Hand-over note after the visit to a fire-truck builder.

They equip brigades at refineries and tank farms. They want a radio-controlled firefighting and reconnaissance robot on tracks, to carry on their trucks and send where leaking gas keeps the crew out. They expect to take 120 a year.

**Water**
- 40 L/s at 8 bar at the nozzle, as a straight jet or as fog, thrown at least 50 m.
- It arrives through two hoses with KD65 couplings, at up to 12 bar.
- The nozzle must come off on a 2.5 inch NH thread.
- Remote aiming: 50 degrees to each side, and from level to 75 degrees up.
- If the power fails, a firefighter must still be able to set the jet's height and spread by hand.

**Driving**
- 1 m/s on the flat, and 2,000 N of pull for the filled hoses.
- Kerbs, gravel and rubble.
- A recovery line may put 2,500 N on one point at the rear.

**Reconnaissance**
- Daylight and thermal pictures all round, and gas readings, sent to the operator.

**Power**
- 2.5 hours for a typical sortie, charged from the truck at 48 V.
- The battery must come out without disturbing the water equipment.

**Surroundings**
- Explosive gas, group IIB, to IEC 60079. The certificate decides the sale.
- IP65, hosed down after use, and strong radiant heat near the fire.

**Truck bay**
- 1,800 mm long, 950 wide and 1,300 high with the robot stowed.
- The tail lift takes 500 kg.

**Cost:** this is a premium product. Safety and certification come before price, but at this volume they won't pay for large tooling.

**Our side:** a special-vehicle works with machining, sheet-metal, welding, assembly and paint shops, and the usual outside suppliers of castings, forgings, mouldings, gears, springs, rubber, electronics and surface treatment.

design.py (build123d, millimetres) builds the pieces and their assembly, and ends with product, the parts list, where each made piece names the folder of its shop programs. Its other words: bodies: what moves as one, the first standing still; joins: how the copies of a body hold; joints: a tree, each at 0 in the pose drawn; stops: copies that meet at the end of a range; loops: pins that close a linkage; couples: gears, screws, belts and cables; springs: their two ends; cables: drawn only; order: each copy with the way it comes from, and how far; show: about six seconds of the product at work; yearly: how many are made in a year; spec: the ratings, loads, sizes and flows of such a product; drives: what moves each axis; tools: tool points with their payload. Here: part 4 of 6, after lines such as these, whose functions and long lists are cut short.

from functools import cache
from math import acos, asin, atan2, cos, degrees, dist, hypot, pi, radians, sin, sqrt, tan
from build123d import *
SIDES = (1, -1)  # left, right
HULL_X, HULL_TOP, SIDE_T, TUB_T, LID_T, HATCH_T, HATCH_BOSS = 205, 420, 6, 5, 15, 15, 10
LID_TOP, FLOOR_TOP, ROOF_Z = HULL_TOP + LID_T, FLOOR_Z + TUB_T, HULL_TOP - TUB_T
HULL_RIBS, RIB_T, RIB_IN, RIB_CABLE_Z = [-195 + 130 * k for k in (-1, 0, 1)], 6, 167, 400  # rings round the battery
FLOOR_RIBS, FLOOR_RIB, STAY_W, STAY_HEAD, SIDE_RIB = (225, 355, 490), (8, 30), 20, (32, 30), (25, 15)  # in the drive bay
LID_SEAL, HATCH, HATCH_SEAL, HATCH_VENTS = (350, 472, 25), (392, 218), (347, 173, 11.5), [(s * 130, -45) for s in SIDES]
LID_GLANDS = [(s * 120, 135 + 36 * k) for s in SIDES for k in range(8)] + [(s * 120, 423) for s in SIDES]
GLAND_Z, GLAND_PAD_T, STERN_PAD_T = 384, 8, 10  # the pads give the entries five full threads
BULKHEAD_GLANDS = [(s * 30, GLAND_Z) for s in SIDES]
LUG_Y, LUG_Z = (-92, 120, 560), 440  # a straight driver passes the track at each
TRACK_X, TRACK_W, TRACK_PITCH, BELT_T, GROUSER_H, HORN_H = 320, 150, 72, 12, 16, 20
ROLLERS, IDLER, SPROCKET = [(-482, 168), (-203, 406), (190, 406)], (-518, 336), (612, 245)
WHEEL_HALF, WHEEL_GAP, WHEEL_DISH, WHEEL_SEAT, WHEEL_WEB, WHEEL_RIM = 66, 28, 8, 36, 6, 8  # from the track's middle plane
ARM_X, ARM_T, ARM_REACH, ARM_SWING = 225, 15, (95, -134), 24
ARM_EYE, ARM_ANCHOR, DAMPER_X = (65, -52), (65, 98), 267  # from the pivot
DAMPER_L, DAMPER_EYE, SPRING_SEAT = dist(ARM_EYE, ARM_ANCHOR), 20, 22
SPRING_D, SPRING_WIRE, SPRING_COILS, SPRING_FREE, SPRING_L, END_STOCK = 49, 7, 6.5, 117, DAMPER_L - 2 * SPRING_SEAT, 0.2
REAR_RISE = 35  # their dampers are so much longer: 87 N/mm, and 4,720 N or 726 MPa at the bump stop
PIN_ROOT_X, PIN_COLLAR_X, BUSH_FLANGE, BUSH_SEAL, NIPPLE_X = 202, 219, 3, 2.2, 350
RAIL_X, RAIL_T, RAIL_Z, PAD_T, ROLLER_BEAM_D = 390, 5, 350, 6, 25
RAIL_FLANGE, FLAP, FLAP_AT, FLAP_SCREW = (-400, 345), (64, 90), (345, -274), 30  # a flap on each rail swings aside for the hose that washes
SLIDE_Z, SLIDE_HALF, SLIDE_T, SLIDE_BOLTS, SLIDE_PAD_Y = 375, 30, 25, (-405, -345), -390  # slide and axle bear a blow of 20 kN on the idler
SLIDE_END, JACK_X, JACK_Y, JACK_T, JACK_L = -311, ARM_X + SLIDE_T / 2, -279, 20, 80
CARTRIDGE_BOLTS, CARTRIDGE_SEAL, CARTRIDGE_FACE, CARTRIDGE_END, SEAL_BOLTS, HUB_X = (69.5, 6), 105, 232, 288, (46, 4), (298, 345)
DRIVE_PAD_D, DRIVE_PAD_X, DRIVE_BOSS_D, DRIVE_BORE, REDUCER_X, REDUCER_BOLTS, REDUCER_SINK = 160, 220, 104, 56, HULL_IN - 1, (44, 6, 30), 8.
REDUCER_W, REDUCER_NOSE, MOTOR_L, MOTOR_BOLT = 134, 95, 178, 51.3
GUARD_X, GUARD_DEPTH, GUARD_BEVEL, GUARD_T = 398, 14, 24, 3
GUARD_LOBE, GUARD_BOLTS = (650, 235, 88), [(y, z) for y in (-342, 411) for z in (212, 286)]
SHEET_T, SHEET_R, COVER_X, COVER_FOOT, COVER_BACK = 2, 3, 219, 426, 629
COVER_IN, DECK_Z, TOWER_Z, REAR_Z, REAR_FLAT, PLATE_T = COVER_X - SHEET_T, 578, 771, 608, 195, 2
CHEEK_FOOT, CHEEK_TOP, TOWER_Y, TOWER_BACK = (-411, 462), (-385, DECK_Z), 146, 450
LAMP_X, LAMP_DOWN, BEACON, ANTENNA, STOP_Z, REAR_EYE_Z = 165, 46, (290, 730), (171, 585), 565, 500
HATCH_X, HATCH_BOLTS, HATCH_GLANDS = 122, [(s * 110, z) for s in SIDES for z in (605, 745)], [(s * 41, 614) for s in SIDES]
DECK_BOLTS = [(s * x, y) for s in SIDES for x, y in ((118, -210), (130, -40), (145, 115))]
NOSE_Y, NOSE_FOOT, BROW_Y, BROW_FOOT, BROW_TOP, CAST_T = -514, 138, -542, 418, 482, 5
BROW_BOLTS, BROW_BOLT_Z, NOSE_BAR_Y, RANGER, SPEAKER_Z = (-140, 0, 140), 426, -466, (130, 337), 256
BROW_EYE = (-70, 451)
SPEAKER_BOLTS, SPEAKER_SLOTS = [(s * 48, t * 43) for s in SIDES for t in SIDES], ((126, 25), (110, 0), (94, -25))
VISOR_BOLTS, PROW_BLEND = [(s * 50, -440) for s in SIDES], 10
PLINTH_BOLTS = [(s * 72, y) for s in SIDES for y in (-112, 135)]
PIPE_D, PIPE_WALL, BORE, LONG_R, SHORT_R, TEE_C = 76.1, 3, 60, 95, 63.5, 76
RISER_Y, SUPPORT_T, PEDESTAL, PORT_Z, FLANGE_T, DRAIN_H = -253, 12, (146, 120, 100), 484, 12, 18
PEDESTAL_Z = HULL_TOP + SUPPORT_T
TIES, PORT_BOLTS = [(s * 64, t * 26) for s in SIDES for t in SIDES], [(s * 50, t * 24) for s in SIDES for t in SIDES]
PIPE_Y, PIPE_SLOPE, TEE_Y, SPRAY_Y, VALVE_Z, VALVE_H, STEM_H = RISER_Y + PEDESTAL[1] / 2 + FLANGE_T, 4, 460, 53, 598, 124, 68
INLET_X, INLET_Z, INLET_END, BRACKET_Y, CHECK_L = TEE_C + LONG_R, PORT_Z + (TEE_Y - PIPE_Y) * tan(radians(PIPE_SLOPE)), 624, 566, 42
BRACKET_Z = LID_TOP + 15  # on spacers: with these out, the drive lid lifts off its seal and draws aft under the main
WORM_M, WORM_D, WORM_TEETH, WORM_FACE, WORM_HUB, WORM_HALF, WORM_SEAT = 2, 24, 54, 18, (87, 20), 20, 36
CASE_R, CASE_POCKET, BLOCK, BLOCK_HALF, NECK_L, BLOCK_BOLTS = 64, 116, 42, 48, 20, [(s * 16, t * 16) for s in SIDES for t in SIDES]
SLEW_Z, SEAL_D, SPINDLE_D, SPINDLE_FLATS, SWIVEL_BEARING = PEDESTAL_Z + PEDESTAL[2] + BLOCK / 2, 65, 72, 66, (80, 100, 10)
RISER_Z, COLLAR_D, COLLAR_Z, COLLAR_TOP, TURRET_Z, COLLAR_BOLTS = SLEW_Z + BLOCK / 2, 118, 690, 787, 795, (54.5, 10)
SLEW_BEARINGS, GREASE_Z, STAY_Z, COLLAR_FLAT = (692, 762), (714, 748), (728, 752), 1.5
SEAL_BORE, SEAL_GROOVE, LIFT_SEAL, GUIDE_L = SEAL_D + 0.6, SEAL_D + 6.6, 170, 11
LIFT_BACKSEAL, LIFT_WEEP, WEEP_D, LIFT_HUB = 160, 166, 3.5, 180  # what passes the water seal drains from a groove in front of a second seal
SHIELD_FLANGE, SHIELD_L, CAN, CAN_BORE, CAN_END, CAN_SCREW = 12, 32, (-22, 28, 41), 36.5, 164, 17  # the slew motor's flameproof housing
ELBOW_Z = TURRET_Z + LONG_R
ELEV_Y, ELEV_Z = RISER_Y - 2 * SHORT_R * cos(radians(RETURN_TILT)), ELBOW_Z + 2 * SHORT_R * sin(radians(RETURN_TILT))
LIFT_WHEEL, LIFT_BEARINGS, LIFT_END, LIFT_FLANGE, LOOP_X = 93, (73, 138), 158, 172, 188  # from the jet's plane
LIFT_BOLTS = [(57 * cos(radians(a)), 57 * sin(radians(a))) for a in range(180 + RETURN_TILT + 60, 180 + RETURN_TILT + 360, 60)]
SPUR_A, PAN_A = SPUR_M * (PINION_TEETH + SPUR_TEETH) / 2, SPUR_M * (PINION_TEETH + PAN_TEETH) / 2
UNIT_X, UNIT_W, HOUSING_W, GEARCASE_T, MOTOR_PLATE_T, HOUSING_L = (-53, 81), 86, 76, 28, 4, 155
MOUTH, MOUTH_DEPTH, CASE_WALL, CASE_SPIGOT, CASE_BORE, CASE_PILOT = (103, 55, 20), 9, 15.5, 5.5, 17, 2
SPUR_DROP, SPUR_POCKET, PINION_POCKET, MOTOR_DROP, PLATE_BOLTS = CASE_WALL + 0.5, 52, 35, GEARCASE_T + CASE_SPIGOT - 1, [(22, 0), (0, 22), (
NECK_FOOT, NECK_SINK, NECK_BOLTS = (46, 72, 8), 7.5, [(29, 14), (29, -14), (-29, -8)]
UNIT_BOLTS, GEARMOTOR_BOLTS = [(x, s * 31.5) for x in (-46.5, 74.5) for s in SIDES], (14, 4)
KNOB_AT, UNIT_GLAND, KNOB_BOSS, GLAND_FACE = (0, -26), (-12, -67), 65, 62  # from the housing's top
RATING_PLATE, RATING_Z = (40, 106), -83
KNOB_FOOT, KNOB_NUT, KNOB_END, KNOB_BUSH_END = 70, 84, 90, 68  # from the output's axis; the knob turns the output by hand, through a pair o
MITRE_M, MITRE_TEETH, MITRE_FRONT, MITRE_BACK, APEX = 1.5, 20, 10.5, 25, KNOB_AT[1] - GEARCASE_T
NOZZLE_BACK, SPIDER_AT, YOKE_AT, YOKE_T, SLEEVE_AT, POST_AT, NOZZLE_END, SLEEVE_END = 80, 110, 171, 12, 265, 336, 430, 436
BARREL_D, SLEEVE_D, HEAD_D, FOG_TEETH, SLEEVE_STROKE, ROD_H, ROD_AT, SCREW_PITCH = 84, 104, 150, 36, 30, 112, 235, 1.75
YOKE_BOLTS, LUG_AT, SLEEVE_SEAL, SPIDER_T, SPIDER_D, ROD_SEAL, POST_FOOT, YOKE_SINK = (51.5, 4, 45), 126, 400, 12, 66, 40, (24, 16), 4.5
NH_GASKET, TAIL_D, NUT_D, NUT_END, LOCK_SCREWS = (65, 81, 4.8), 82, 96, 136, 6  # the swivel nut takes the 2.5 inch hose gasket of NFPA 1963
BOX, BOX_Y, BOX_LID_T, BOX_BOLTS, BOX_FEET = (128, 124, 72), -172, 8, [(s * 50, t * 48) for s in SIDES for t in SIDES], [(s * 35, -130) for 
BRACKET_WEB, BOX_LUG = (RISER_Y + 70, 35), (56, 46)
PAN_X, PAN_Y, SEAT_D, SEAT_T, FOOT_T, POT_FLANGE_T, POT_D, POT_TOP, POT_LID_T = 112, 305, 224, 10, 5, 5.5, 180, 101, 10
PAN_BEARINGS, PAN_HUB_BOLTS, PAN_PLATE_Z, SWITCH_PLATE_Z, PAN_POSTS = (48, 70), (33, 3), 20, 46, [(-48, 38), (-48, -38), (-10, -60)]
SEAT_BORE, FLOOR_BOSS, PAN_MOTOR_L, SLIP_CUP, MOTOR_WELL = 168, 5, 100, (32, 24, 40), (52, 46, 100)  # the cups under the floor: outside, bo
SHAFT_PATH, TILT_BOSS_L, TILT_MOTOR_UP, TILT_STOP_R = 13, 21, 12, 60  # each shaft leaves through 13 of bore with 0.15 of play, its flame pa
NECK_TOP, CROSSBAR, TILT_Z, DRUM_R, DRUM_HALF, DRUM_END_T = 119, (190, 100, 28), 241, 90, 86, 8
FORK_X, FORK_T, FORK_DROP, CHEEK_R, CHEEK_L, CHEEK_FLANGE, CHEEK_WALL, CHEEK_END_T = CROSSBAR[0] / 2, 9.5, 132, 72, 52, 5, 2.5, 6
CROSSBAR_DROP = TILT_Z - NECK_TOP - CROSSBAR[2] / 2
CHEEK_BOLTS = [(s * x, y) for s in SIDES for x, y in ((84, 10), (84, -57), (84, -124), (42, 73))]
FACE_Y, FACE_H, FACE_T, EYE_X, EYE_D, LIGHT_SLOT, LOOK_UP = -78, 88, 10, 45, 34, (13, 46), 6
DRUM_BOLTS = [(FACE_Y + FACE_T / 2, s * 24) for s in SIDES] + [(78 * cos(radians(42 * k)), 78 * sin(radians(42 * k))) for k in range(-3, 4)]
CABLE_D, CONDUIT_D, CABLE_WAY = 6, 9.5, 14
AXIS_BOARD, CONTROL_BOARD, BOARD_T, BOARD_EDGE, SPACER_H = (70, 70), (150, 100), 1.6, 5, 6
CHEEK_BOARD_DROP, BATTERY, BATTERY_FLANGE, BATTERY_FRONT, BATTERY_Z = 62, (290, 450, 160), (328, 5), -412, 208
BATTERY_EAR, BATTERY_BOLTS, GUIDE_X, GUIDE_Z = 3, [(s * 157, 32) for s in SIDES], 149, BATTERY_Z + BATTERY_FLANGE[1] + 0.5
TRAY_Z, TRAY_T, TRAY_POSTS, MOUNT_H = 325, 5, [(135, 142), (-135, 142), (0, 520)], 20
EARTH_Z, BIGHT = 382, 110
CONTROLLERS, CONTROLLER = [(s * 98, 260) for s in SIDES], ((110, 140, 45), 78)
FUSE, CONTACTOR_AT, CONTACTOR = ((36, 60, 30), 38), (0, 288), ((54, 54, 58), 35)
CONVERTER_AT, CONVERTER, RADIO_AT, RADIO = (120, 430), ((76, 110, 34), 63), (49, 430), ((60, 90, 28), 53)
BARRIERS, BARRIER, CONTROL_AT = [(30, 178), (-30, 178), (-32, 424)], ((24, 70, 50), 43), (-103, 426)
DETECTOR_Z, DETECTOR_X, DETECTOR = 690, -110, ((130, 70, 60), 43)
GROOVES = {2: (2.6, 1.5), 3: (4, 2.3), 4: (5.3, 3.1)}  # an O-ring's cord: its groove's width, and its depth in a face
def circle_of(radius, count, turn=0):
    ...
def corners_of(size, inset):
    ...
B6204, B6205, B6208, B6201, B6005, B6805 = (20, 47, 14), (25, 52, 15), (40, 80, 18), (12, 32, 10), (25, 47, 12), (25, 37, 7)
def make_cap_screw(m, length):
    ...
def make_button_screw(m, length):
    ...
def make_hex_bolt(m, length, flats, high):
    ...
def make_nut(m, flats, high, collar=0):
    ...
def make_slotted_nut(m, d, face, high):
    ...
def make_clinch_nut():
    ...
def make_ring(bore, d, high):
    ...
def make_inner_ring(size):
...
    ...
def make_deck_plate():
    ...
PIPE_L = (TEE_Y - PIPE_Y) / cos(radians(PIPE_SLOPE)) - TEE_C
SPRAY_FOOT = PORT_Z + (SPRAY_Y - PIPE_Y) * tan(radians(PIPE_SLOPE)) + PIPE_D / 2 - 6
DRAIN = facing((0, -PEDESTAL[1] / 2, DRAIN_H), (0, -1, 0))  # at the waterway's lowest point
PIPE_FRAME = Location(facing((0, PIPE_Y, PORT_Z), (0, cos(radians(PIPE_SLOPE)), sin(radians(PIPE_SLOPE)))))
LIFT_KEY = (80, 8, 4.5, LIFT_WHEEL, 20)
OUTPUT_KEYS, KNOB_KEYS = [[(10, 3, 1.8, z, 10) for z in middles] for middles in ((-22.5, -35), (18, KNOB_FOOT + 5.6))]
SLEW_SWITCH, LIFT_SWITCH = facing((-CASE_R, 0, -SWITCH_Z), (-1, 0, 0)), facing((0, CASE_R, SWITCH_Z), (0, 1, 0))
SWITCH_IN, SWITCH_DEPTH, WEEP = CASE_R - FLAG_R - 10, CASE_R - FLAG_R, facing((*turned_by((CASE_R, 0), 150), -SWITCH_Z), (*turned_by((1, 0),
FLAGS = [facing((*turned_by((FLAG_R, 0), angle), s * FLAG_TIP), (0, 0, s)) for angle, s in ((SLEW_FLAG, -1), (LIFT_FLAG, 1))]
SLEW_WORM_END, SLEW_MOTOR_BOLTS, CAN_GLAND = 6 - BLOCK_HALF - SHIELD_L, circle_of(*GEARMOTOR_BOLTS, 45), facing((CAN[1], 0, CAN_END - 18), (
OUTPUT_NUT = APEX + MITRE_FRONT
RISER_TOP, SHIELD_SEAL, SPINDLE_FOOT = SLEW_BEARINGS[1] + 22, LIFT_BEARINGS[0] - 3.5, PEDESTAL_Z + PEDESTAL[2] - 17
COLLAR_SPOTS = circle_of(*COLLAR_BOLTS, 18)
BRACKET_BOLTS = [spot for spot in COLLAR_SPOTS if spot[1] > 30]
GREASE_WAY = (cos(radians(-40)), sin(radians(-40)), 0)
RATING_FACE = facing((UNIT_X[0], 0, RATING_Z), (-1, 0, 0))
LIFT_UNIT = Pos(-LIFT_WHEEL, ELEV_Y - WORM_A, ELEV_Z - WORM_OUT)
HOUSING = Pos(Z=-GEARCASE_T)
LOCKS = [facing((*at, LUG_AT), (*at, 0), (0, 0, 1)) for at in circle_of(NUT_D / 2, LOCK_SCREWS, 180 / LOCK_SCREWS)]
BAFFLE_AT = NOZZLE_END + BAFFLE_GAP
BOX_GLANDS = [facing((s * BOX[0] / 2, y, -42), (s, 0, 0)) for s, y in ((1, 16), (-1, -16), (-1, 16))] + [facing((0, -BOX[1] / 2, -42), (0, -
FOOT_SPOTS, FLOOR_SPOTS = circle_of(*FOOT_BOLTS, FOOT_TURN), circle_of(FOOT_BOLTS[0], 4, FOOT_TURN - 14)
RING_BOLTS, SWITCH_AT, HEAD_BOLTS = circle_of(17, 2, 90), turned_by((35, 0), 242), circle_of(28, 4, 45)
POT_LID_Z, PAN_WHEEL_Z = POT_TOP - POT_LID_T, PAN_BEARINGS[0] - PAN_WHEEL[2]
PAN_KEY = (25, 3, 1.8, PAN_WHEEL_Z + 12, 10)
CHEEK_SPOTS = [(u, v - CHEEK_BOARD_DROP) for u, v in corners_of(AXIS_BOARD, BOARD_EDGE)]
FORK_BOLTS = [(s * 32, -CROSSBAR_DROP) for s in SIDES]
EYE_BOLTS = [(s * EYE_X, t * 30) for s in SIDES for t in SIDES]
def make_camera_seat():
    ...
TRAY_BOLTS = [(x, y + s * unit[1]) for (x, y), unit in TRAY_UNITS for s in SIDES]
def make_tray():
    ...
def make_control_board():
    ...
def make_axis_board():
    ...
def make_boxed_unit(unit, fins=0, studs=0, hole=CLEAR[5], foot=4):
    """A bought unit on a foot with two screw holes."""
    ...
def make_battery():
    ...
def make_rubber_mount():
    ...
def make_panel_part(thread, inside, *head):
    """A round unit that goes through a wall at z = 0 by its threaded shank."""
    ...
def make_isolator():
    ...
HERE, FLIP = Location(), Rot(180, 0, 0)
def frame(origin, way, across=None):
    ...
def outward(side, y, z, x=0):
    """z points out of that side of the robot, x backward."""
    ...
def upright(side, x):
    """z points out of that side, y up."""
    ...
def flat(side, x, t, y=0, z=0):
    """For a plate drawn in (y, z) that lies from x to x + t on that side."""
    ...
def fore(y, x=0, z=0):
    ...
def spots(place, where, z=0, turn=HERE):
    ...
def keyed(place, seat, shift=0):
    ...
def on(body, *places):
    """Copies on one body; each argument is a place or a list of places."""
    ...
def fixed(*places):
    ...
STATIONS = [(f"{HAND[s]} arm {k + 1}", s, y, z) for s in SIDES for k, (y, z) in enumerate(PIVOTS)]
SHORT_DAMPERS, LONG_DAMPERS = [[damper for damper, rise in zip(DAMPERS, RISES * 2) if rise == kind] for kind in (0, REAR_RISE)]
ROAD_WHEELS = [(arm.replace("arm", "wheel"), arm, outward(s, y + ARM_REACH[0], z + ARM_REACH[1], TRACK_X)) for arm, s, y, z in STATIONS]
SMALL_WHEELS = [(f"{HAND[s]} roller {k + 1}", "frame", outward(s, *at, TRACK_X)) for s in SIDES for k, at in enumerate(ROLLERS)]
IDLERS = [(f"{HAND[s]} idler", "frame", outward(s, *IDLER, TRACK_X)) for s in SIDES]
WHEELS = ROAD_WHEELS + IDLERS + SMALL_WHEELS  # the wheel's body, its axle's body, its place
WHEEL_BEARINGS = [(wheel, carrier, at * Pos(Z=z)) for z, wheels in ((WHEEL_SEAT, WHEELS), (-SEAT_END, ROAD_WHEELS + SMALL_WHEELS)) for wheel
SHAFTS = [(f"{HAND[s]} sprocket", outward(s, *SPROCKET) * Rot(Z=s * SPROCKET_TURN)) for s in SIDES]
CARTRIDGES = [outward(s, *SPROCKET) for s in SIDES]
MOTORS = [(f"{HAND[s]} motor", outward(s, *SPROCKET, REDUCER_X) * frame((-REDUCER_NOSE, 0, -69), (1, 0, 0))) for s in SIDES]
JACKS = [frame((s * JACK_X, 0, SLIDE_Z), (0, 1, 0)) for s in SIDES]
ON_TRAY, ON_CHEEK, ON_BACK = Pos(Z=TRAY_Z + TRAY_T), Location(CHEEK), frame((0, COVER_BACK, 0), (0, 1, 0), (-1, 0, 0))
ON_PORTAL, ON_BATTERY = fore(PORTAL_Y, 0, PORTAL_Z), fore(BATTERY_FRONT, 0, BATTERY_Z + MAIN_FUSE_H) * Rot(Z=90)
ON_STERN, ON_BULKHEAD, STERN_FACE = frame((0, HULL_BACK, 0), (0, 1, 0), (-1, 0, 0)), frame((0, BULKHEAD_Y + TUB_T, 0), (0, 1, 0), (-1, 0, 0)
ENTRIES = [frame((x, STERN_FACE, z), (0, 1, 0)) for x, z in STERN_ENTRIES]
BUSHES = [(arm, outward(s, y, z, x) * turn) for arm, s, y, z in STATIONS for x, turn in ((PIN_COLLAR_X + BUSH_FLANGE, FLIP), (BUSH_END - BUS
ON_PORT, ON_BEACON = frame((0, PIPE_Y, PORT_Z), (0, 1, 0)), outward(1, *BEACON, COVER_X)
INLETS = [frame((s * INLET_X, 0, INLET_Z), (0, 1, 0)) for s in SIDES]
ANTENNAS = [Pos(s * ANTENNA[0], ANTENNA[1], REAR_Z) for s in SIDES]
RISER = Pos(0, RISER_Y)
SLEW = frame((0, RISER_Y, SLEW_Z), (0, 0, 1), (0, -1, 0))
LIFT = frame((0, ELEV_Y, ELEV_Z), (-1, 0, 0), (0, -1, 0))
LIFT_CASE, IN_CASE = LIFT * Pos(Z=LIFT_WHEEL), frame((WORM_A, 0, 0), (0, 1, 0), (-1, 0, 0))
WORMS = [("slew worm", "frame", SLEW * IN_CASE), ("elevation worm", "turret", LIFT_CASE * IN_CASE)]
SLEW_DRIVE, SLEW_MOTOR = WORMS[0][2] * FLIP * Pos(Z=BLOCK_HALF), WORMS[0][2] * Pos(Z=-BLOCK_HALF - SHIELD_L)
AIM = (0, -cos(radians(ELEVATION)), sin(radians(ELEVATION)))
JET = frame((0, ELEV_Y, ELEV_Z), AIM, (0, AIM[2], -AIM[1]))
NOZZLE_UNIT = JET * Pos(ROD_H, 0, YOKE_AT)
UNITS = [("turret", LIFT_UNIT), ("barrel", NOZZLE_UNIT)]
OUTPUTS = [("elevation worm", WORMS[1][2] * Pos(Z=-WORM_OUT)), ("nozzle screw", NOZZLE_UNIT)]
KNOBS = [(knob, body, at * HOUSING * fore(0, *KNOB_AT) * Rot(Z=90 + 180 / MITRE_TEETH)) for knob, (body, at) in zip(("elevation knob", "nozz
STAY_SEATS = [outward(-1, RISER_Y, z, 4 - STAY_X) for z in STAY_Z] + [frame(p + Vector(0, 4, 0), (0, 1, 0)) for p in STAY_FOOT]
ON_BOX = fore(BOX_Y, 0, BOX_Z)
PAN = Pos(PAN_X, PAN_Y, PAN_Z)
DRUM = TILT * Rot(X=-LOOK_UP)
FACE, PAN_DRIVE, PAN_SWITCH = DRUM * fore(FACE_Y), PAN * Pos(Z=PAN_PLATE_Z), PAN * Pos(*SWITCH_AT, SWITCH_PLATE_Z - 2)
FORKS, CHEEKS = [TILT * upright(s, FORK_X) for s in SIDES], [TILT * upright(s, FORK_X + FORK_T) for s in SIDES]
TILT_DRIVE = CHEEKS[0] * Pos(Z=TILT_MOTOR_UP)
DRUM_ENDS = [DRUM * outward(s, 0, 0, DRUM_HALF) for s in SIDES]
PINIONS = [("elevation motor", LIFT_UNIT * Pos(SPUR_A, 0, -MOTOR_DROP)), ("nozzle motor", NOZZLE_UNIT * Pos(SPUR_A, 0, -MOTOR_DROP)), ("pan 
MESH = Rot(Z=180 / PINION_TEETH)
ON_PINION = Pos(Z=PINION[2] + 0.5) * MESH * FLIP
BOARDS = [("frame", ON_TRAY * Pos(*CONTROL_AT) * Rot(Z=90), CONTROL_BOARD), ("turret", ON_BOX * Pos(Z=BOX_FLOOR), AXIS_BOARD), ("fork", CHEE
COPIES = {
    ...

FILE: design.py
    "Lid stay washer": fixed(spots(HERE, STAY_SPOTS, LID_TOP)),
    "Lid stay screw": fixed(spots(HERE, STAY_SPOTS, LID_TOP + 1.5)),
    "Breather": fixed(spots(ON_PORTAL, HATCH_VENTS, HATCH_T), ENTRIES[3]),
    # Running gear
    "Pivot pin": fixed([outward(s, y, z) for arm, s, y, z in STATIONS]),
    "Pivot boss": fixed([outward(s, y, z) for arm, s, y, z in STATIONS]),
    "Anchor pin": fixed([outward(s, *at) for s in SIDES for at in ANCHORS]),
    "Anchor pad": fixed([flat(s, HULL_X, PAD_T, *at) for s in SIDES for at in ANCHORS]),
    "Roller pad": fixed([outward(s, *at, HULL_X) for s in SIDES for at in ROLLERS]),
    "Roller axle": fixed([at for wheel, carrier, at in SMALL_WHEELS]),
    "Stub axle": [(carrier, at) for wheel, carrier, at in ROAD_WHEELS],
    "Idler axle": fixed([at for wheel, carrier, at in IDLERS]),
    "Swing arm": [(arm, flat(s, ARM_X, ARM_T, y, z)) for arm, s, y, z in STATIONS],
    "Pivot tube": [(arm, outward(s, y, z)) for arm, s, y, z in STATIONS],
    "Pivot bush": BUSHES,
    "Pivot seal": [(arm, at * Pos(Z=BUSH_FLANGE - BUSH_SEAL / 2)) for arm, at in BUSHES],
    "Grease nipple": [(arm, outward(s, y, z) * Location(NIPPLE)) for arm, s, y, z in STATIONS],
    "Eye pin": [(arm, outward(s, y + ARM_EYE[0], z + ARM_EYE[1])) for arm, s, y, z in STATIONS],
    "Damper body": SHORT_DAMPERS,
    "Damper rod": [(damper + " rod", at) for damper, at in SHORT_DAMPERS],
    "Spring collar": [(damper, at * Pos(Z=SPRING_SEAT) * FLIP) for damper, at in SHORT_DAMPERS],
    "Spring": fixed([at * Pos(Z=SPRING_SEAT) for damper, at in SHORT_DAMPERS]),
    "Rear damper body": LONG_DAMPERS,
    "Rear damper rod": [(damper + " rod", at) for damper, at in LONG_DAMPERS],
    "Rear spring collar": [(damper, at * Pos(Z=SPRING_SEAT) * FLIP) for damper, at in LONG_DAMPERS],
    "Rear spring": fixed([at * Pos(Z=SPRING_SEAT - END_STOCK) for damper, at in LONG_DAMPERS]),
    "Damper nut": [(body, outward(s, *at, DAMPER_END)) for (arm, s, y, z), anchor in zip(STATIONS, ANCHORS * 2) for body, at in (("frame", anchor), (arm, (y + ARM_EYE[0], z + ARM_EYE[1])))],
    "Road wheel": [(wheel, at) for wheel, carrier, at in ROAD_WHEELS],
    "Idler": [(wheel, at) for wheel, carrier, at in IDLERS],
    "Roller": [(wheel, at) for wheel, carrier, at in SMALL_WHEELS],
    "Wheel bearing inner": [(carrier, at) for wheel, carrier, at in WHEEL_BEARINGS],
    "Wheel bearing outer": [(wheel, at) for wheel, carrier, at in WHEEL_BEARINGS],
    "Idler bearing inner": [(carrier, at * Pos(Z=-WHEEL_SEAT - B6205[2])) for wheel, carrier, at in IDLERS],
    "Idler bearing outer": [(wheel, at * Pos(Z=-WHEEL_SEAT - B6205[2])) for wheel, carrier, at in IDLERS],
    "Wheel spacer": [(carrier, at) for wheel, carrier, at in ROAD_WHEELS + SMALL_WHEELS],
    "Wheel nut": [(carrier, at * Pos(Z=SEAT_END)) for wheel, carrier, at in WHEELS],
    "Hub cap": [(wheel, at) for wheel, carrier, at in WHEELS],
    "Wheel cover": [(wheel, at * Pos(Z=WHEEL_HALF - WHEEL_DISH)) for wheel, carrier, at in ROAD_WHEELS],
    "Slide pad": fixed([flat(s, HULL_X, ARM_X - HULL_X) for s in SIDES]),
    "Idler slide": fixed([flat(s, ARM_X, SLIDE_T, *IDLER) for s in SIDES]),
    "Slide washer": fixed([outward(s, y, SLIDE_Z, ARM_X + SLIDE_T) for s in SIDES for y in SLIDE_BOLTS]),
    "Slide bolt": fixed([outward(s, y, SLIDE_Z, ARM_X + SLIDE_T + 2.5) for s in SIDES for y in SLIDE_BOLTS]),
    "Jack lug": fixed(fore(JACK_Y + JACK_T, 0, SLIDE_Z), frame((0, JACK_Y, SLIDE_Z), (0, 1, 0), (-1, 0, 0))),
    "Jack bolt": fixed([at * Pos(Z=SLIDE_END + JACK_L) for at in JACKS]),
    "Jack nut": fixed([at * Pos(Z=JACK_Y + JACK_T) for at in JACKS]),
    "Left rail": fixed(HERE),
    "Right rail": fixed(HERE),
    "Rail screw": fixed([outward(s, y, z, RAIL_X + RAIL_T) for arm, s, y, z in STATIONS]),
    "Rail flap": fixed([Pos(s * FLAP_AT[0], FLAP_AT[1], RAIL_Z) for s in SIDES]),
    "Flap screw": fixed([Pos(s * FLAP_AT[0], FLAP_AT[1] - FLAP_SCREW, RAIL_Z + SHEET_T) for s in SIDES]),
    "Flap nut": fixed([Pos(s * FLAP_AT[0], FLAP_AT[1] - FLAP_SCREW, RAIL_Z - RAIL_T) * FLIP for s in SIDES]),
    "Guard boss": fixed([outward(s, *at) for s in SIDES for at in GUARD_BOLTS]),
    "Left guard": fixed(outward(1, 0, 0, GUARD_X)),
    "Right guard": fixed(outward(-1, 0, 0, GUARD_X)),
    "Guard screw": fixed([outward(s, *at, GUARD_X + GUARD_DEPTH) for s in SIDES for at in GUARD_BOLTS]),
    "Track": fixed([Location(Plane.YZ.offset(s * TRACK_X)) for s in SIDES]),
    # Track drives
    "Sprocket": [(body, at * Pos(Z=SPROCKET_X)) for body, at in SHAFTS],
    "Sprocket hub": SHAFTS,
    "Drive shaft": SHAFTS,
    "Reducer key": [(body, keyed(at, SHAFT_KEYS[0])) for body, at in SHAFTS],
    "Sprocket key": [(body, keyed(at, SHAFT_KEYS[1])) for body, at in SHAFTS],
    "Hub washer": [(body, at * Pos(Z=HUB_X[1])) for body, at in SHAFTS],

    "Hub screw": [(body, at * Pos(Z=HUB_X[1] + 4)) for body, at in SHAFTS],
    "Shaft bearing inner": [(body, at * Pos(Z=x)) for body, at in SHAFTS for x in SHAFT_BEARINGS],
    "Shaft bearing outer": fixed([at * Pos(Z=x) for at in CARTRIDGES for x in SHAFT_BEARINGS]),
    "Cartridge": fixed(CARTRIDGES),
    "Cartridge seal": fixed([at * Pos(Z=DRIVE_PAD_X + GROOVES[3][1] / 2) for at in CARTRIDGES]),
    "Cartridge screw": fixed(*[spots(at, circle_of(*CARTRIDGE_BOLTS), CARTRIDGE_FACE) for at in CARTRIDGES]),
    "Seal cover": fixed([at * Pos(Z=CARTRIDGE_END) for at in CARTRIDGES]),
    "Shaft seal": fixed([at * Pos(Z=CARTRIDGE_END + 2) for at in CARTRIDGES]),
    "Seal cover screw": fixed(*[spots(at, circle_of(*SEAL_BOLTS, 45), CARTRIDGE_END + 9) for at in CARTRIDGES]),
    "Reducer case": fixed([at * Pos(Z=REDUCER_X) for at in CARTRIDGES]),
    "Reducer output": [(body, at * Pos(Z=REDUCER_X)) for body, at in SHAFTS],
    "Reducer input": MOTORS,
    "Reducer screw": fixed(*[spots(at, circle_of(*REDUCER_BOLTS), DRIVE_PAD_X - REDUCER_SINK) for at in CARTRIDGES]),
    "Motor stator": fixed([at for body, at in MOTORS]),
    "Motor rotor": MOTORS,
    "Motor brake": fixed([at * Pos(Z=-MOTOR_L - 45) for body, at in MOTORS]),
    "Motor encoder": fixed([at * Pos(Z=-MOTOR_L - 63) for body, at in MOTORS]),
    "Motor screw": fixed(*[spots(at, corners_of((2 * MOTOR_BOLT,) * 2, 0), -14, FLIP) for body, at in MOTORS]),
    # Supply and controls
    "Battery": fixed(Pos(Z=BATTERY_Z)),
    "Battery screw": fixed(spots(fore(BATTERY_FRONT, 0, BATTERY_Z), BATTERY_BOLTS)),
    "Main fuse": fixed(ON_BATTERY),
    "Fuse screw": fixed(spots(ON_BATTERY, [(0, s * FUSE[1]) for s in SIDES], 4)),
    "Bulkhead gland": fixed(spots(ON_BULKHEAD, BULKHEAD_GLANDS, GLAND_PAD_T)),
    "Rib grommet": fixed([fore(y + RIB_T / 2, x, RIB_CABLE_Z) for y in HULL_RIBS for x, z in BULKHEAD_GLANDS]),
    "Lid gland": fixed(spots(HERE, LID_GLANDS[:2] + LID_GLANDS[3:], LID_TOP)),
    "Monitor gland": fixed(Pos(*LID_GLANDS[2], LID_TOP)),
    "Isolator": fixed(ENTRIES[0]),
    "Charge socket": fixed(ENTRIES[1]),
    "Rubber mount": fixed(spots(HERE, TRAY_POSTS, TRAY_Z - MOUNT_H)),
    "Tray": fixed(Pos(Z=TRAY_Z)),
    "Tray screw": fixed(spots(ON_TRAY, TRAY_POSTS)),
    "Earth screw": fixed([fore(y - FLOOR_RIB[0] / 2, 0, EARTH_Z) for y in FLOOR_RIBS]),
    "Motor controller": fixed(spots(ON_TRAY, CONTROLLERS)),
    "Fuse block": fixed(ENTRIES[2]),
    "Contactor": fixed(spots(ON_TRAY, [CONTACTOR_AT])),
    "Converter": fixed(spots(ON_TRAY, [CONVERTER_AT])),
    "Radio": fixed(spots(ON_TRAY, [RADIO_AT])),
    "Barrier": fixed(spots(ON_TRAY, BARRIERS)),
    "Unit screw": fixed(spots(ON_TRAY, TRAY_BOLTS, 4)),
    "Control board": [(body, at * Pos(Z=SPACER_H)) for body, at, size in BOARDS[:1]],
    "Axis board": [(body, at * Pos(Z=SPACER_H)) for body, at, size in BOARDS[1:]],
    "Board spacer": [copy for body, at, size in BOARDS for copy in on(body, spots(at, corners_of(size, BOARD_EDGE)))],
    "Board screw": [copy for body, at, size in BOARDS for copy in on(body, spots(at, corners_of(size, BOARD_EDGE), SPACER_H + BOARD_T))],
    # Covers and what they carry
    "Left cover": fixed(upright(1, COVER_X)),
    "Right cover": fixed(upright(-1, COVER_X)),
    "Cover deck": fixed(HERE),
    "Tower hood": fixed(HERE),
    "Rear hood": fixed(HERE),
    "Camera seat": fixed(PAN),
    "Cover screw": fixed([outward(s, y, LUG_Z, COVER_X) for s in SIDES for y in LUG_Y]),
    "Tower hatch": fixed(HERE),
    "Deck plate": fixed(Pos(Z=DECK_Z)),
    "Clinch nut": fixed(spots(HERE, DECK_BOLTS, DECK_Z - SHEET_T, FLIP), spots(fore(TOWER_Y + SHEET_T), HATCH_BOLTS, 0, FLIP)),
    "Panel screw": fixed(spots(HERE, DECK_BOLTS, DECK_Z + PLATE_T), spots(fore(TOWER_Y - SHEET_T), HATCH_BOLTS)),
    "Hatch gland": fixed(spots(fore(TOWER_Y - SHEET_T), HATCH_GLANDS)),
    "Plinth": fixed(RISER * Pos(Z=DECK_Z + PLATE_T)),
    "Plinth screw": fixed(spots(RISER, PLINTH_BOLTS, DECK_Z, FLIP)),
    "Brow": fixed(HERE),
    "Brow screw": fixed([fore(BROW_Y, x, BROW_BOLT_Z) for x in BROW_BOLTS]),
    "Brow camera": fixed(fore(BROW_Y, *BROW_EYE)),
    "Visor": fixed(HERE),
    "Visor screw": fixed(spots(HERE, VISOR_BOLTS, BROW_TOP - CAST_T, FLIP)),
    "Nose": fixed(HERE),
    "Nose screw": fixed([Pos(x, NOSE_BAR_Y, NOSE_FOOT) * FLIP for x in BROW_BOLTS]),
    "Speaker cover": fixed(fore(NOSE_Y, 0, SPEAKER_Z)),
    "Speaker": fixed(fore(NOSE_Y + SHEET_T, 0, SPEAKER_Z)),
    "Speaker screw": fixed(spots(fore(NOSE_Y + SHEET_T, 0, SPEAKER_Z), SPEAKER_BOLTS, -3, FLIP)),
    "Ranger": fixed([fore(NOSE_Y, s * RANGER[0], RANGER[1]) for s in SIDES]),
    "Ranger nut": fixed([fore(NOSE_Y + SHEET_T, s * RANGER[0], RANGER[1]) * FLIP for s in SIDES]),
    "Headlamp": fixed(spots(ON_CHEEK, LAMPS)),
    "Headlamp lens": fixed(spots(ON_CHEEK, LAMPS, 0.5)),
    "Headlamp ring": fixed(spots(ON_CHEEK, LAMPS, -SHEET_T, FLIP)),
    "Beacon": fixed(ON_BEACON),
    "Beacon dome": fixed(ON_BEACON * frame((0, 14, 38), (0, 1, 0))),
    "Antenna": fixed(ANTENNAS),
    "Lock nut": fixed([at * Pos(Z=-SHEET_T) * FLIP for at in [ON_BEACON, *ANTENNAS, *spots(fore(TOWER_Y - SHEET_T), HATCH_GLANDS)]], fore(BROW_Y + CAST_T, *BROW_EYE) * FLIP),
    "Stop button": fixed(ON_BACK * Pos(0, STOP_Z)),
    "Rear camera": fixed(ON_BACK * Pos(0, REAR_EYE_Z)),
    "Panel nut": fixed(spots(ON_BACK, [(0, STOP_Z), (0, REAR_EYE_Z)], -SHEET_T, FLIP)),
    "Gas detector": fixed(Location(TOWER_REAR) * Pos(Z=-SHEET_T) * FLIP),
    "Detector screw": fixed(spots(Location(TOWER_REAR), [(0, s * DETECTOR[1]) for s in SIDES])),
    # Pipework
    "Monitor support": fixed(Pos(Z=HULL_TOP)),
    "Pedestal": fixed(RISER * Pos(Z=PEDESTAL_Z)),
    "Guide bush": fixed(RISER * Pos(Z=PEDESTAL_Z + PEDESTAL[2] + 2 - GROOVES[4][0])),
    "Drain valve": fixed(RISER * Pos(Z=PEDESTAL_Z) * Location(DRAIN)),
    "Water seal": fixed(ON_PORT * Pos(Z=-FLANGE_T - GROOVES[4][1] / 2), RISER * Pos(Z=PEDESTAL_Z + PEDESTAL[2] + 2 - GROOVES[4][0] / 2)) + on("turret", LIFT * Pos(Z=LIFT_SEAL + GROOVES[4][0] / 2)),
    "Pipe flange": fixed(ON_PORT * Pos(Z=-FLANGE_T)),
    "Pipe screw": fixed(spots(ON_PORT, PORT_BOLTS)),
    "Main pipe": fixed(PIPE_FRAME),
    "Tee": fixed(PIPE_FRAME * Pos(Z=PIPE_L + TEE_C)),
    "Inlet elbow": fixed([frame((s * TEE_C, TEE_Y, INLET_Z), (s, 0, 0)) for s in SIDES]),
    "Inlet stub": fixed([at * Pos(Z=TEE_Y + LONG_R) for at in INLETS]),
    "Pipe bracket": fixed(HERE),
    "Bracket spacer": fixed(spots(HERE, BRACKET_SPOTS, LID_TOP)),
    "Bracket screw": fixed(spots(HERE, BRACKET_SPOTS, BRACKET_Z + 5)),
    "Check valve": fixed([at * Pos(Z=INLET_END) for at in INLETS]),
    "Hose coupling": fixed([at * Pos(Z=INLET_END + CHECK_L) for at in INLETS]),
    "Spray riser": fixed(Pos(0, SPRAY_Y, SPRAY_FOOT)),
    "Spray valve": fixed(Pos(0, SPRAY_Y, VALVE_Z)),
    "Spray stem": fixed(Pos(0, SPRAY_Y, VALVE_Z + VALVE_H)),
    "Spray nozzle": fixed(Pos(0, SPRAY_Y, VALVE_Z + VALVE_H + STEM_H)),
    # Slew and elevation
    "Slew case": fixed(SLEW),
    "Slew wheel": on("turret", SLEW),
    "Home flag": [(body, at * Location(flag) * FLIP) for (body, at), flag in zip((("turret", SLEW), ("barrel", LIFT_CASE)), FLAGS)],
    "Slew worm": on("slew worm", WORMS[0][2]),
    "Lift worm": on("elevation worm", WORMS[1][2]),
    "Worm bearing inner": [(worm, at * Pos(Z=z)) for worm, case, at in WORMS for z in (-WORM_SEAT - B6201[2], WORM_SEAT)] + on("nozzle screw", NOZZLE_UNIT * Pos(Z=-CASE_PILOT)),
    "Worm bearing outer": [(case, at * Pos(Z=z)) for worm, case, at in WORMS for z in (-WORM_SEAT - B6201[2], WORM_SEAT)] + on("barrel", NOZZLE_UNIT * Pos(Z=-CASE_PILOT)),
    "Worm cap": [(case, at * Pos(Z=BLOCK_HALF)) for worm, case, at in WORMS],
    "Worm cap screw": [copy for worm, case, at in WORMS for copy in on(case, spots(at, BLOCK_BOLTS, BLOCK_HALF + 6))],
    "Worm neck": on("turret", WORMS[1][2] * FLIP * Pos(Z=BLOCK_HALF)),
    "Neck screw": on("turret", spots(LIFT_UNIT, BLOCK_BOLTS, NECK_SINK, FLIP)),
    "Neck foot screw": on("turret", spots(LIFT_UNIT, NECK_BOLTS, NECK_FOOT[2])),
    "Worm spacer": on("elevation worm", OUTPUTS[0][1] * Pos(Z=-CASE_PILOT)),
    "Slew motor plate": fixed(SLEW_DRIVE),
    "Slew motor screw": fixed(spots(SLEW_DRIVE, SLEW_MOTOR_BOLTS, 4, FLIP)),
    "Slew plate screw": fixed(spots(SLEW_DRIVE, BLOCK_BOLTS, SHIELD_FLANGE - 4.5)),
    "Slew motor housing": fixed(SLEW_DRIVE),
    "Slew housing screw": fixed(SLEW_DRIVE * frame((CAN[0], 0, CAN_SCREW), (-1, 0, 0))),
    "Gearmotor": fixed(SLEW_MOTOR * Rot(Z=45)) + [(body, at * Pos(SPUR_A, 0, -MOTOR_DROP - MOTOR_PLATE_T)) for body, at in UNITS],
    "Gearmotor shaft": on("slew worm", SLEW_MOTOR) + [(body, at * Pos(Z=-MOTOR_PLATE_T) * MESH) for body, at in PINIONS[:2]],
    "Home switch": fixed(SLEW * Location(SLEW_SWITCH.offset(-SWITCH_IN))) + on("turret", LIFT_CASE * Location(LIFT_SWITCH.offset(-SWITCH_IN))) + fixed(PAN_SWITCH),
    "Switch nut": fixed(SLEW * Location(SLEW_SWITCH)) + on("turret", LIFT_CASE * Location(LIFT_SWITCH)) + fixed(PAN * Pos(*SWITCH_AT, SWITCH_PLATE_Z) * Rot(Z=30)),
    "Riser flange": fixed(RISER * Pos(Z=RISER_Z)),
    "Riser": fixed(RISER),
    "Tie screw": fixed(spots(RISER, TIES, RISER_Z + 10)),
    "Swivel bearing inner": fixed([RISER * Pos(Z=z) for z in SLEW_BEARINGS]) + on("barrel", [LIFT * Pos(Z=z) for z in LIFT_BEARINGS]),
    "Swivel bearing outer": on("turret", [RISER * Pos(Z=z) for z in SLEW_BEARINGS], [LIFT * Pos(Z=z) for z in LIFT_BEARINGS]),
    "Slew spacer": fixed(RISER * Pos(Z=SLEW_BEARINGS[0] + SWIVEL_BEARING[2])),
    "Lift spacer": on("barrel", LIFT_CASE * Pos(Z=WORM_HUB[1] / 2)),
    "Ring nut": fixed(RISER * Pos(Z=SLEW_BEARINGS[1] + SWIVEL_BEARING[2])) + on("barrel", LIFT * Pos(Z=LIFT_BEARINGS[1] + SWIVEL_BEARING[2])),
    "Collar": on("turret", RISER),
    "Collar ring": on("turret", RISER * Pos(Z=COLLAR_Z)),
    "Collar ring screw": on("turret", spots(RISER, circle_of(COLLAR_BOLTS[0] - 0.7, 6), COLLAR_Z - 9, FLIP)),
    "Grease plug": on("turret", [RISER * frame(Vector(GREASE_WAY) * COLLAR_D / 2 + Vector(0, 0, z), GREASE_WAY, (0, 0, 1)) for z in GREASE_Z]),
    "Slew spindle": on("turret", RISER * Rot(Z=-90)),
    "Turret flange": on("turret", RISER),
    "Turret screw": on("turret", spots(RISER, [at for at in COLLAR_SPOTS if at not in BRACKET_BOLTS], TURRET_Z)),
    "Riser elbow": on("turret", frame((0, RISER_Y, TURRET_Z), (0, 0, 1), (-1, 0, 0))),
    "Loop pipe": on("turret", outward(-1, RISER_Y, ELBOW_Z, LONG_R)),
    "Return bend": on("turret", frame((-LOOP_X, RISER_Y, ELBOW_Z), (-1, 0, 0), (0, ELEV_Y - RISER_Y, ELEV_Z - ELBOW_Z))),
    "Lift flange": on("turret", LIFT),
    "Back seal": on("turret", LIFT * Pos(Z=LIFT_BACKSEAL + GROOVES[2][0] / 2)),
    "Lift screw": on("turret", spots(LIFT, LIFT_BOLTS, LIFT_FLANGE)),
    "Lift case": on("turret", LIFT_CASE),
    "Lift shield": on("turret", LIFT_CASE * Pos(Z=-BLOCK / 2)),
    "Lift spindle": on("barrel", LIFT),
    "Shield seal": on("barrel", LIFT * Pos(Z=SHIELD_SEAL)),
    "Lift key": on("barrel", keyed(LIFT, LIFT_KEY)),
    "Lift wheel": on("barrel", LIFT_CASE),
    "Outlet elbow": on("barrel", frame((-SHORT_R, ELEV_Y, ELEV_Z), (1, 0, 0), AIM)),
    # Red drive units
    "Gear case": UNITS,
    "Unit seal": [(body, at * HOUSING * Pos(Z=GROOVES[2][1] / 2)) for body, at in UNITS],
    "Output sleeve": OUTPUTS,
    "Spur wheel": [(body, at * Pos(Z=-SPUR_DROP) * FLIP) for body, at in OUTPUTS],
    "Small key": [(body, keyed(at, seat)) for body, at in OUTPUTS for seat in OUTPUT_KEYS] + on("fork", keyed(PAN, PAN_KEY)),
    "Spur nut": [(body, at * Pos(Z=OUTPUT_NUT) * FLIP) for body, at in OUTPUTS],
    "Pinion": [(body, at * ON_PINION) for body, at in PINIONS],
    "Pinion screw": [(body, at * ON_PINION * fore(-8.5, 0, 12.5)) for body, at in PINIONS],
    "Motor plate": [(body, at * Pos(SPUR_A, 0, -MOTOR_DROP)) for body, at in UNITS],
    "Motor plate screw": [copy for body, at in UNITS for copy in on(body, spots(at * Pos(SPUR_A, 0), PLATE_BOLTS, -MOTOR_DROP - MOTOR_PLATE_T, FLIP))],
    "Gearmotor screw": [copy for body, (shaft, at) in zip(("turret", "barrel", "frame"), PINIONS) for copy in on(body, spots(at, circle_of(*GEARMOTOR_BOLTS)))],
    "Drive housing": [(body, at * HOUSING) for body, at in UNITS],
    "Housing screw": [copy for body, at in UNITS for copy in on(body, spots(at * HOUSING, UNIT_BOLTS, -10, FLIP))],
    "Rating plate": [(body, at * HOUSING * Location(RATING_FACE)) for body, at in UNITS],
    "Rating plate screw": [copy for body, at in UNITS for copy in on(body, spots(at * HOUSING * Location(RATING_FACE), corners_of(RATING_PLATE, 6), SHEET_T))],
    "Mitre gear": [(body, at * Pos(Z=APEX)) for body, at in OUTPUTS] + [(knob, at) for knob, body, at in KNOBS],
    "Knob bush": [(body, at) for knob, body, at in KNOBS],
    "Knob seal": [(body, at * Pos(Z=KNOB_BUSH_END - BUSH_SEAL / 2)) for knob, body, at in KNOBS],
    "Knob shaft": [(knob, at) for knob, body, at in KNOBS],
    "Knob key": [(knob, keyed(at, seat)) for knob, body, at in KNOBS for seat in KNOB_KEYS],
    "Knob circlip": [(knob, at * Pos(Z=MITRE_FRONT - 1)) for knob, body, at in KNOBS],
    "Hand knob": [(knob, at) for knob, body, at in KNOBS],
    "Knob nut": [(knob, at * Pos(Z=KNOB_NUT)) for knob, body, at in KNOBS],
    "Unit gland": [(body, at * HOUSING * fore(-GLAND_FACE, *UNIT_GLAND)) for body, at in UNITS],
    "Drive stay": on("turret", HERE),
    "Stay washer": on("turret", STAY_SEATS),
    "Stay screw": on("turret", [at * Pos(Z=1) for at in STAY_SEATS]),
    # Nozzle
    "Outlet adaptor": on("barrel", JET),
    "Nozzle gasket": on("barrel", JET * Pos(Z=SPIDER_AT - NH_GASKET[2])),
    "Nozzle body": on("barrel", JET),
    "Nozzle nut": on("barrel", JET),
    "Nozzle lock screw": on("barrel", [JET * Location(lock) for lock in LOCKS]),
    "Nozzle lug": on("barrel", [JET * frame((s * NUT_D / 2, 0, LUG_AT), (s, 0, 0)) for s in SIDES]),
    "Spider": on("barrel", JET * Pos(Z=SPIDER_AT)),
    "Baffle stem": on("barrel", JET * Pos(Z=SPIDER_AT + SPIDER_T)),
    "Spider screw": on("barrel", JET * Pos(Z=SPIDER_AT) * FLIP),
    "Baffle": on("barrel", JET * Pos(Z=BAFFLE_AT)),
    "Baffle screw": on("barrel", JET * Pos(Z=BAFFLE_AT + 16)),
    "Sleeve seal": on("barrel", JET * Pos(Z=SLEEVE_SEAL)),
    "Nozzle sleeve": on("sleeve", JET),
    "Nozzle yoke": on("barrel", JET * Pos(Z=YOKE_AT)),
    "Yoke screw": on("barrel", spots(JET, circle_of(*YOKE_BOLTS), YOKE_AT, FLIP)),
    "Case screw": on("barrel", spots(NOZZLE_UNIT, UNIT_BOLTS, YOKE_T)),
    "Rod tube": on("barrel", NOZZLE_UNIT * Pos(Z=YOKE_T)),
    "Tube screw": on("barrel", spots(NOZZLE_UNIT, BLOCK_BOLTS, YOKE_SINK, FLIP)),
    "Lead screw": on("nozzle screw", NOZZLE_UNIT),
    "Push rod": on("sleeve", JET * Pos(ROD_H, 0, ROD_AT)),
    "Rod seal": on("sleeve", JET * Pos(ROD_H, 0, ROD_AT + ROD_SEAL + GROOVES[2][0] / 2)),
    "Sleeve post": on("sleeve", JET * frame((0, 0, POST_AT), (1, 0, 0))),
    "Post screw": on("sleeve", JET * frame((ROD_H + 8, 0, POST_AT), (1, 0, 0))),
    # Monitor box
    "Box bracket": on("turret", RISER * Pos(Z=TURRET_Z)),
    "Bracket web": on("turret", fore(BRACKET_WEB[0], 0, TURRET_Z)),
    "Box bracket screw": on("turret", spots(RISER, BRACKET_BOLTS, TURRET_Z + 6)),
    "Monitor box": on("turret", ON_BOX),
    "Box foot screw": on("turret", spots(HERE, BOX_FEET, TURRET_Z, FLIP)),
    "Box seal": on("turret", ON_BOX * Pos(Z=-GROOVES[2][1] / 2)),
    "Box lid": on("turret", ON_BOX),
    "Box window": on("turret", ON_BOX),
    "Box screw": on("turret", spots(ON_BOX, BOX_BOLTS, BOX_LID_T)),
    "Box lug": on("turret", ON_BOX * Pos(*BOX_LUG, -BOX[2] - 6)),
    "Box lug screw": on("turret", ON_BOX * Pos(*BOX_LUG, -BOX[2] - 6) * FLIP),
    "Box gland": on("turret", [ON_BOX * Location(BOX_GLANDS[k]) for k in (0, 1, 3)]),
    "Small gland": on("turret", ON_BOX * Location(BOX_GLANDS[2])) + fixed(SLEW_DRIVE * Location(CAN_GLAND)),
    # Camera
    "Pan floor": fixed(PAN),
    "Slip cup": fixed(PAN * Pos(Z=-FLOOR_BOSS)),
    "Motor well": fixed(PAN * Pos(-PAN_A, 0, -FLOOR_BOSS)),
    "Pan flange": fixed(PAN * Pos(Z=FOOT_T)),
    "Pan pot": fixed(PAN * Pos(Z=FOOT_T + POT_FLANGE_T)),
    "Pot lid": fixed(PAN * Pos(Z=POT_LID_Z)),
    "Floor seal": fixed(PAN * Pos(Z=FOOT_T - GROOVES[2][1] / 2)),
    "Pan seal": fixed(PAN * Pos(Z=POT_TOP - 4.5)),
    "Floor screw": fixed(spots(PAN, FLOOR_SPOTS, 0, FLIP)),
    "Foot washer": fixed(spots(PAN, FOOT_SPOTS, FOOT_T + POT_FLANGE_T)),
    "Foot screw": fixed(spots(PAN, FOOT_SPOTS, FOOT_T + POT_FLANGE_T + 1.6)),
    "Floor gland": fixed([PAN * Pos(x, 0, -FLOOR_BOSS - cup[2]) * FLIP for x, cup in ((-PAN_A, MOTOR_WELL), (0, SLIP_CUP))]),
    "Pan hub": fixed(PAN),
    "Pan hub screw": fixed(spots(PAN, circle_of(*PAN_HUB_BOLTS, 60), POT_LID_Z - 6, FLIP)),
    "Pan bearing inner": on("fork", [PAN * Pos(Z=z) for z in PAN_BEARINGS]),
    "Pan bearing outer": fixed([PAN * Pos(Z=z) for z in PAN_BEARINGS]),
    "Pan spacer": on("fork", PAN * Pos(Z=PAN_BEARINGS[0] + B6005[2])),
    "Pan spindle": on("fork", PAN),
    "Pan wheel": on("fork", PAN * Pos(Z=PAN_WHEEL_Z)),
    "Pan nut": on("fork", PAN * Pos(Z=PAN_WHEEL_Z) * FLIP),
    "Pan motor plate": fixed(PAN_DRIVE),
    "Pan switch plate": fixed(PAN * Pos(Z=SWITCH_PLATE_Z)),
    "Pan post": fixed(spots(PAN, PAN_POSTS, SWITCH_PLATE_Z)),
    "Short pan post": fixed(spots(PAN_DRIVE, PAN_POSTS)),

    "Pan post washer": fixed(spots(PAN_DRIVE, PAN_POSTS, -MOTOR_PLATE_T, FLIP)),
    "Pan post screw": fixed(spots(PAN_DRIVE, PAN_POSTS, -MOTOR_PLATE_T - 0.8, FLIP)),
    "Pan motor": fixed(PINIONS[2][1] * Pos(Z=-MOTOR_PLATE_T)),
    "Pan motor shaft": on("pan motor", PINIONS[2][1] * Pos(Z=-MOTOR_PLATE_T) * MESH),
    "Slip stator": fixed(PAN),
    "Slip rotor": on("fork", PAN),
    "Slip screw": fixed(spots(PAN, RING_BOLTS, FOOT_T + 3.8)),
    "Slip washer": fixed(spots(PAN, RING_BOLTS, FOOT_T + 3)),
    "Crossbar": on("fork", PAN * Pos(Z=NECK_TOP)),
    "Crossbar screw": on("fork", spots(PAN, HEAD_BOLTS, NECK_TOP + CROSSBAR[2] - 8)),
    "Fork plate": on("fork", FORKS),
    "Tilt boss": on("fork", FORKS),
    "Ferrule": on("fork", [at * Pos(0, -CROSSBAR_DROP) for at in CHEEKS]),
    "Fork screw": on("fork", *[spots(at, FORK_BOLTS) for at in CHEEKS]),
    "Cheek seal": on("fork", [at * Pos(Z=-GROOVES[2][1] / 2) for at in CHEEKS]),
    "Camera cheek": on("fork", CHEEKS),
    "Cheek screw": on("fork", *[spots(at, CHEEK_BOLTS, CHEEK_FLANGE) for at in CHEEKS]),
    "Tilt bearing inner": on("head", [at * Pos(Z=TILT_BOSS_L - B6805[2]) for at in FORKS]),
    "Tilt bearing outer": on("fork", [at * Pos(Z=TILT_BOSS_L - B6805[2]) for at in FORKS]),
    "Tilt motor": on("fork", TILT_DRIVE),
    "Tilt shaft": on("head", DRUM * upright(1, FORK_X + FORK_T + TILT_MOTOR_UP)),
    "Tilt motor post": on("fork", spots(CHEEKS[0], CHEEK_SPOTS)),
    "Tilt motor screw": on("fork", spots(TILT_DRIVE, CHEEK_SPOTS, 3)),
    "Driven end": on("head", DRUM_ENDS[0]),
    "Tilt stop": on("head", DRUM_ENDS[0] * Pos(0, -TILT_STOP_R)),
    "Cable end": on("head", DRUM_ENDS[1]),
    "Drum screw": on("head", spots(DRUM_ENDS[1], DRUM_BOLTS, DRUM_END_T)),
    "Drum shell": on("head", DRUM),
    "Drum ring": on("head", DRUM_ENDS[1]),
    "Drum seal": on("head", DRUM_ENDS[1] * Pos(Z=-GROOVES[2][1] / 2)),
    "Camera face": on("head", FACE),
    "Window guard": on("head", FACE * Pos(-EYE_X, 0)),
    "Thermal window": on("head", FACE * Pos(-EYE_X, 0, -FACE_T)),
    "Camera window": on("head", FACE * Pos(EYE_X, 0, -FACE_T)),
    "Fill light": on("head", FACE * Pos(Z=-4)),
    "Thermal camera": on("head", FACE * Pos(-EYE_X, 0, -FACE_T)),
    "Zoom camera": on("head", FACE * Pos(EYE_X, 0, -FACE_T)),
    "Camera screw": on("head", spots(FACE, EYE_BOLTS, -FACE_T - 3, FLIP)),
}


def placed(name, piece):
    return [at * piece for body, at in COPIES[name]]


if __name__ == "__main__":
    assembly = Compound(children=[
        *placed("Hull tub", make_hull_tub()),  # Hull tub
        *placed("Hull side", make_hull_side()),  # Hull side
        *placed("Top frame", make_top_frame()),  # Top frame
        *placed("Bulkhead", make_bulkhead()),  # Bulkhead
        *placed("Bulkhead rib", make_bulkhead_rib()),  # Bulkhead rib
        *placed("Hull rib", make_hull_rib()),  # Hull rib
        *placed("Floor rib", make_floor_rib()),  # Floor rib
        *placed("Stay head", make_stay_head()),  # Stay head
        *placed("Side rib", make_side_rib()),  # Side rib
        *placed("Roller beam", make_roller_beam()),  # Roller beam
        *placed("Gland pad", make_gland_pad()),  # Gland pad
        *placed("Stern pad", make_stern_pad()),  # Stern pad
        *placed("Drive pad", make_drive_pad()),  # Drive pad
        *placed("Front frame", make_front_frame()),  # Front frame
        *placed("Battery rail", make_battery_rail()),  # Battery rail
        *placed("Battery lug", make_battery_lug()),  # Battery lug
        *placed("Tray post", make_tray_post()),  # Tray post
        *placed("Ballast bar", make_ballast_bar()),  # Ballast bar
        *placed("Cover lug", make_cover_lug()),  # Cover lug
        *placed("Tow eye", make_tow_eye()),  # Tow eye
        *placed("Brow bracket", make_brow_bracket()),  # Brow bracket
        *placed("Nose bar", make_nose_bar()),  # Nose bar
        *placed("Battery lid", make_battery_lid()),  # Battery lid
        *placed("Drive lid", make_drive_lid()),  # Drive lid
        *placed("Battery hatch", make_battery_hatch()),  # Battery hatch
        *placed("Hatch seal", make_lid_seal(HATCH_SEAL)),  # Hatch seal
        *placed("Hatch screw", make_cap_screw(8, 25)),  # Hatch screw
        *placed("Lid seal", make_lid_seal(LID_SEAL)),  # Lid seal
        *placed("Lid screw", make_hex_bolt(8, 25, 13, 5.3)),  # Lid screw
        *placed("Lid stay washer", make_ring(12.7, 22, 1.5)),  # Lid stay washer
        *placed("Lid stay screw", make_hex_bolt(12, 35, 18, 7.5)),  # Lid stay screw
        *placed("Breather", make_panel_part(24, 12, (34, 12), (28, 20))),  # Breather
        *placed("Pivot pin", make_pivot_pin()),  # Pivot pin
        *placed("Pivot boss", make_pivot_boss()),  # Pivot boss
        *placed("Anchor pin", make_anchor_pin()),  # Anchor pin
        *placed("Anchor pad", make_anchor_pad()),  # Anchor pad
        *placed("Roller pad", make_roller_pad()),  # Roller pad
        *placed("Roller axle", make_roller_axle()),  # Roller axle
        *placed("Stub axle", make_stub_axle()),  # Stub axle
        *placed("Idler axle", make_idler_axle()),  # Idler axle
        *placed("Swing arm", make_swing_arm()),  # Swing arm
        *placed("Pivot tube", make_pivot_tube()),  # Pivot tube
        *placed("Pivot bush", make_pivot_bush()),  # Pivot bush
        *placed("Pivot seal", make_o_ring(19.5, 2)),  # Pivot seal
        *placed("Grease nipple", make_panel_part(6, 4, (8, 4), (4.5, 7), (6.5, 10))),  # Grease nipple
        *placed("Eye pin", make_eye_pin()),  # Eye pin
        *placed("Damper body", make_damper_body(0)),  # Damper body
        *placed("Damper rod", make_damper_rod(0)),  # Damper rod
        *placed("Spring collar", make_slotted_nut(32, SPRING_D + 1, SPRING_D, 7)),  # Spring collar
        *placed("Spring", make_spring()),  # Spring
        *placed("Rear damper body", make_damper_body(REAR_RISE)),  # Rear damper body
        *placed("Rear damper rod", make_damper_rod(REAR_RISE)),  # Rear damper rod
        *placed("Rear spring collar", make_slotted_nut(32, SPRING_D + 1, SPRING_D, 7)),  # Rear spring collar
        *placed("Rear spring", make_rear_spring()),  # Rear spring
        *placed("Damper nut", make_nut(10, 16, 8.4, 3)),  # Damper nut
        *placed("Road wheel", make_road_wheel()),  # Road wheel
        *placed("Idler", make_idler()),  # Idler
        *placed("Roller", make_roller()),  # Roller
        *placed("Wheel bearing inner", make_inner_ring(B6204)),  # Wheel bearing inner
        *placed("Wheel bearing outer", make_outer_ring(B6204)),  # Wheel bearing outer
        *placed("Idler bearing inner", make_inner_ring(B6205)),  # Idler bearing inner
        *placed("Idler bearing outer", make_outer_ring(B6205)),  # Idler bearing outer
        *placed("Wheel spacer", make_wheel_spacer()),  # Wheel spacer
        *placed("Wheel nut", make_slotted_nut(20, 32, 27, WHEEL_NUT_H)),  # Wheel nut
        *placed("Hub cap", make_hub_cap()),  # Hub cap
        *placed("Wheel cover", make_wheel_cover()),  # Wheel cover
        *placed("Slide pad", make_slide_pad()),  # Slide pad
        *placed("Idler slide", make_idler_slide()),  # Idler slide
        *placed("Slide washer", make_ring(13, 24, 2.5)),  # Slide washer
        *placed("Slide bolt", make_hex_bolt(12, 45, 18, 7.5)),  # Slide bolt
        *placed("Jack lug", make_jack_lug()),  # Jack lug
        *placed("Jack bolt", make_hex_bolt(16, JACK_L, 24, 10)),  # Jack bolt
        *placed("Jack nut", make_nut(16, 24, 8)),  # Jack nut
        *placed("Left rail", make_left_rail()),  # Left rail
        *placed("Right rail", make_right_rail()),  # Right rail
        *placed("Rail screw", make_hex_bolt(10, 20, 16, 6.4)),  # Rail screw
        *placed("Rail flap", make_rail_flap()),  # Rail flap
        *placed("Flap screw", make_hex_bolt(6, 16, 10, 4)),  # Flap screw
        *placed("Flap nut", make_nut(6, 10, 5.2)),  # Flap nut
        *placed("Guard boss", make_guard_boss()),  # Guard boss
        *placed("Left guard", make_left_guard()),  # Left guard
        *placed("Right guard", make_right_guard()),  # Right guard
        *placed("Guard screw", make_button_screw(8, 16)),  # Guard screw
        *placed("Track", make_track()),  # Track
        *placed("Sprocket", make_sprocket()),  # Sprocket
        *placed("Sprocket hub", make_sprocket_hub()),  # Sprocket hub
        *placed("Drive shaft", make_drive_shaft()),  # Drive shaft
        *placed("Reducer key", make_key(8, 7, 70)),  # Reducer key
        *placed("Sprocket key", make_key(10, 8, 36)),  # Sprocket key
        *placed("Hub washer", make_ring(13.5, 44, 4)),  # Hub washer
        *placed("Hub screw", make_cap_screw(12, 25)),  # Hub screw
        *placed("Shaft bearing inner", make_inner_ring(B6208)),  # Shaft bearing inner
        *placed("Shaft bearing outer", make_outer_ring(B6208)),  # Shaft bearing outer
        *placed("Cartridge", make_cartridge()),  # Cartridge
        *placed("Cartridge seal", make_o_ring(CARTRIDGE_SEAL, 3)),  # Cartridge seal
        *placed("Cartridge screw", make_cap_screw(8, 20)),  # Cartridge screw
        *placed("Seal cover", make_seal_cover()),  # Seal cover
        *placed("Shaft seal", make_ring(40, 55, 7)),  # Shaft seal
        *placed("Seal cover screw", make_cap_screw(6, 20)),  # Seal cover screw
        *placed("Reducer case", make_reducer_case()),  # Reducer case
        *placed("Reducer output", make_reducer_output()),  # Reducer output
        *placed("Reducer input", make_reducer_input()),  # Reducer input
        *placed("Reducer screw", make_cap_screw(8, 30)),  # Reducer screw
        *placed("Motor stator", make_motor_stator()),  # Motor stator
        *placed("Motor rotor", make_motor_rotor()),  # Motor rotor
        *placed("Motor brake", make_ring(25.2, 110, 45)),  # Motor brake
        *placed("Motor encoder", make_ring(10.2, 70, 18)),  # Motor encoder
        *placed("Motor screw", make_cap_screw(8, 30)),  # Motor screw
        *placed("Battery", make_battery()),  # Battery
        *placed("Battery screw", make_cap_screw(8, 12)),  # Battery screw
        *placed("Main fuse", make_boxed_unit(FUSE, 0, 2)),  # Main fuse
        *placed("Fuse screw", make_cap_screw(5, 10)),  # Fuse screw
        *placed("Bulkhead gland", make_gland(CONDUIT_D)),  # Bulkhead gland
        *placed("Rib grommet", make_grommet()),  # Rib grommet
        *placed("Lid gland", make_plug_gland(CABLE_D)),  # Lid gland
        *placed("Monitor gland", make_plug_gland(CONDUIT_D)),  # Monitor gland
        *placed("Isolator", make_isolator()),  # Isolator
        *placed("Charge socket", make_panel_part(24, 26, (44, 20), (48, 34))),  # Charge socket
        *placed("Rubber mount", make_rubber_mount()),  # Rubber mount
        *placed("Tray", make_tray()),  # Tray
        *placed("Tray screw", make_cap_screw(8, 14)),  # Tray screw
        *placed("Earth screw", make_cap_screw(5, 8)),  # Earth screw
        *placed("Motor controller", make_boxed_unit(CONTROLLER, 8)),  # Motor controller
        *placed("Fuse block", make_panel_part(24, 26, (52, 26), (56, 48))),  # Fuse block
        *placed("Contactor", make_boxed_unit(CONTACTOR, 0, 2)),  # Contactor
        *placed("Converter", make_boxed_unit(CONVERTER, 5)),  # Converter
        *placed("Radio", make_boxed_unit(RADIO, 4)),  # Radio
        *placed("Barrier", make_boxed_unit(BARRIER)),  # Barrier
        *placed("Unit screw", make_cap_screw(5, 10)),  # Unit screw
        *placed("Control board", make_control_board()),  # Control board
        *placed("Axis board", make_axis_board()),  # Axis board
        *placed("Board spacer", make_ring(3.2, 6, SPACER_H)),  # Board spacer
        *placed("Board screw", make_cap_screw(3, 12)),  # Board screw
        *placed("Left cover", make_left_cover()),  # Left cover
        *placed("Right cover", make_right_cover()),  # Right cover
        *placed("Cover deck", make_cover_deck()),  # Cover deck
        *placed("Tower hood", make_tower_hood()),  # Tower hood
        *placed("Rear hood", make_rear_hood()),  # Rear hood
        *placed("Camera seat", make_camera_seat()),  # Camera seat
        *placed("Cover screw", make_button_screw(6, 12)),  # Cover screw
        *placed("Tower hatch", make_tower_hatch()),  # Tower hatch
        *placed("Deck plate", make_deck_plate()),  # Deck plate
        *placed("Clinch nut", make_clinch_nut()),  # Clinch nut
        *placed("Panel screw", make_button_screw(5, 8)),  # Panel screw
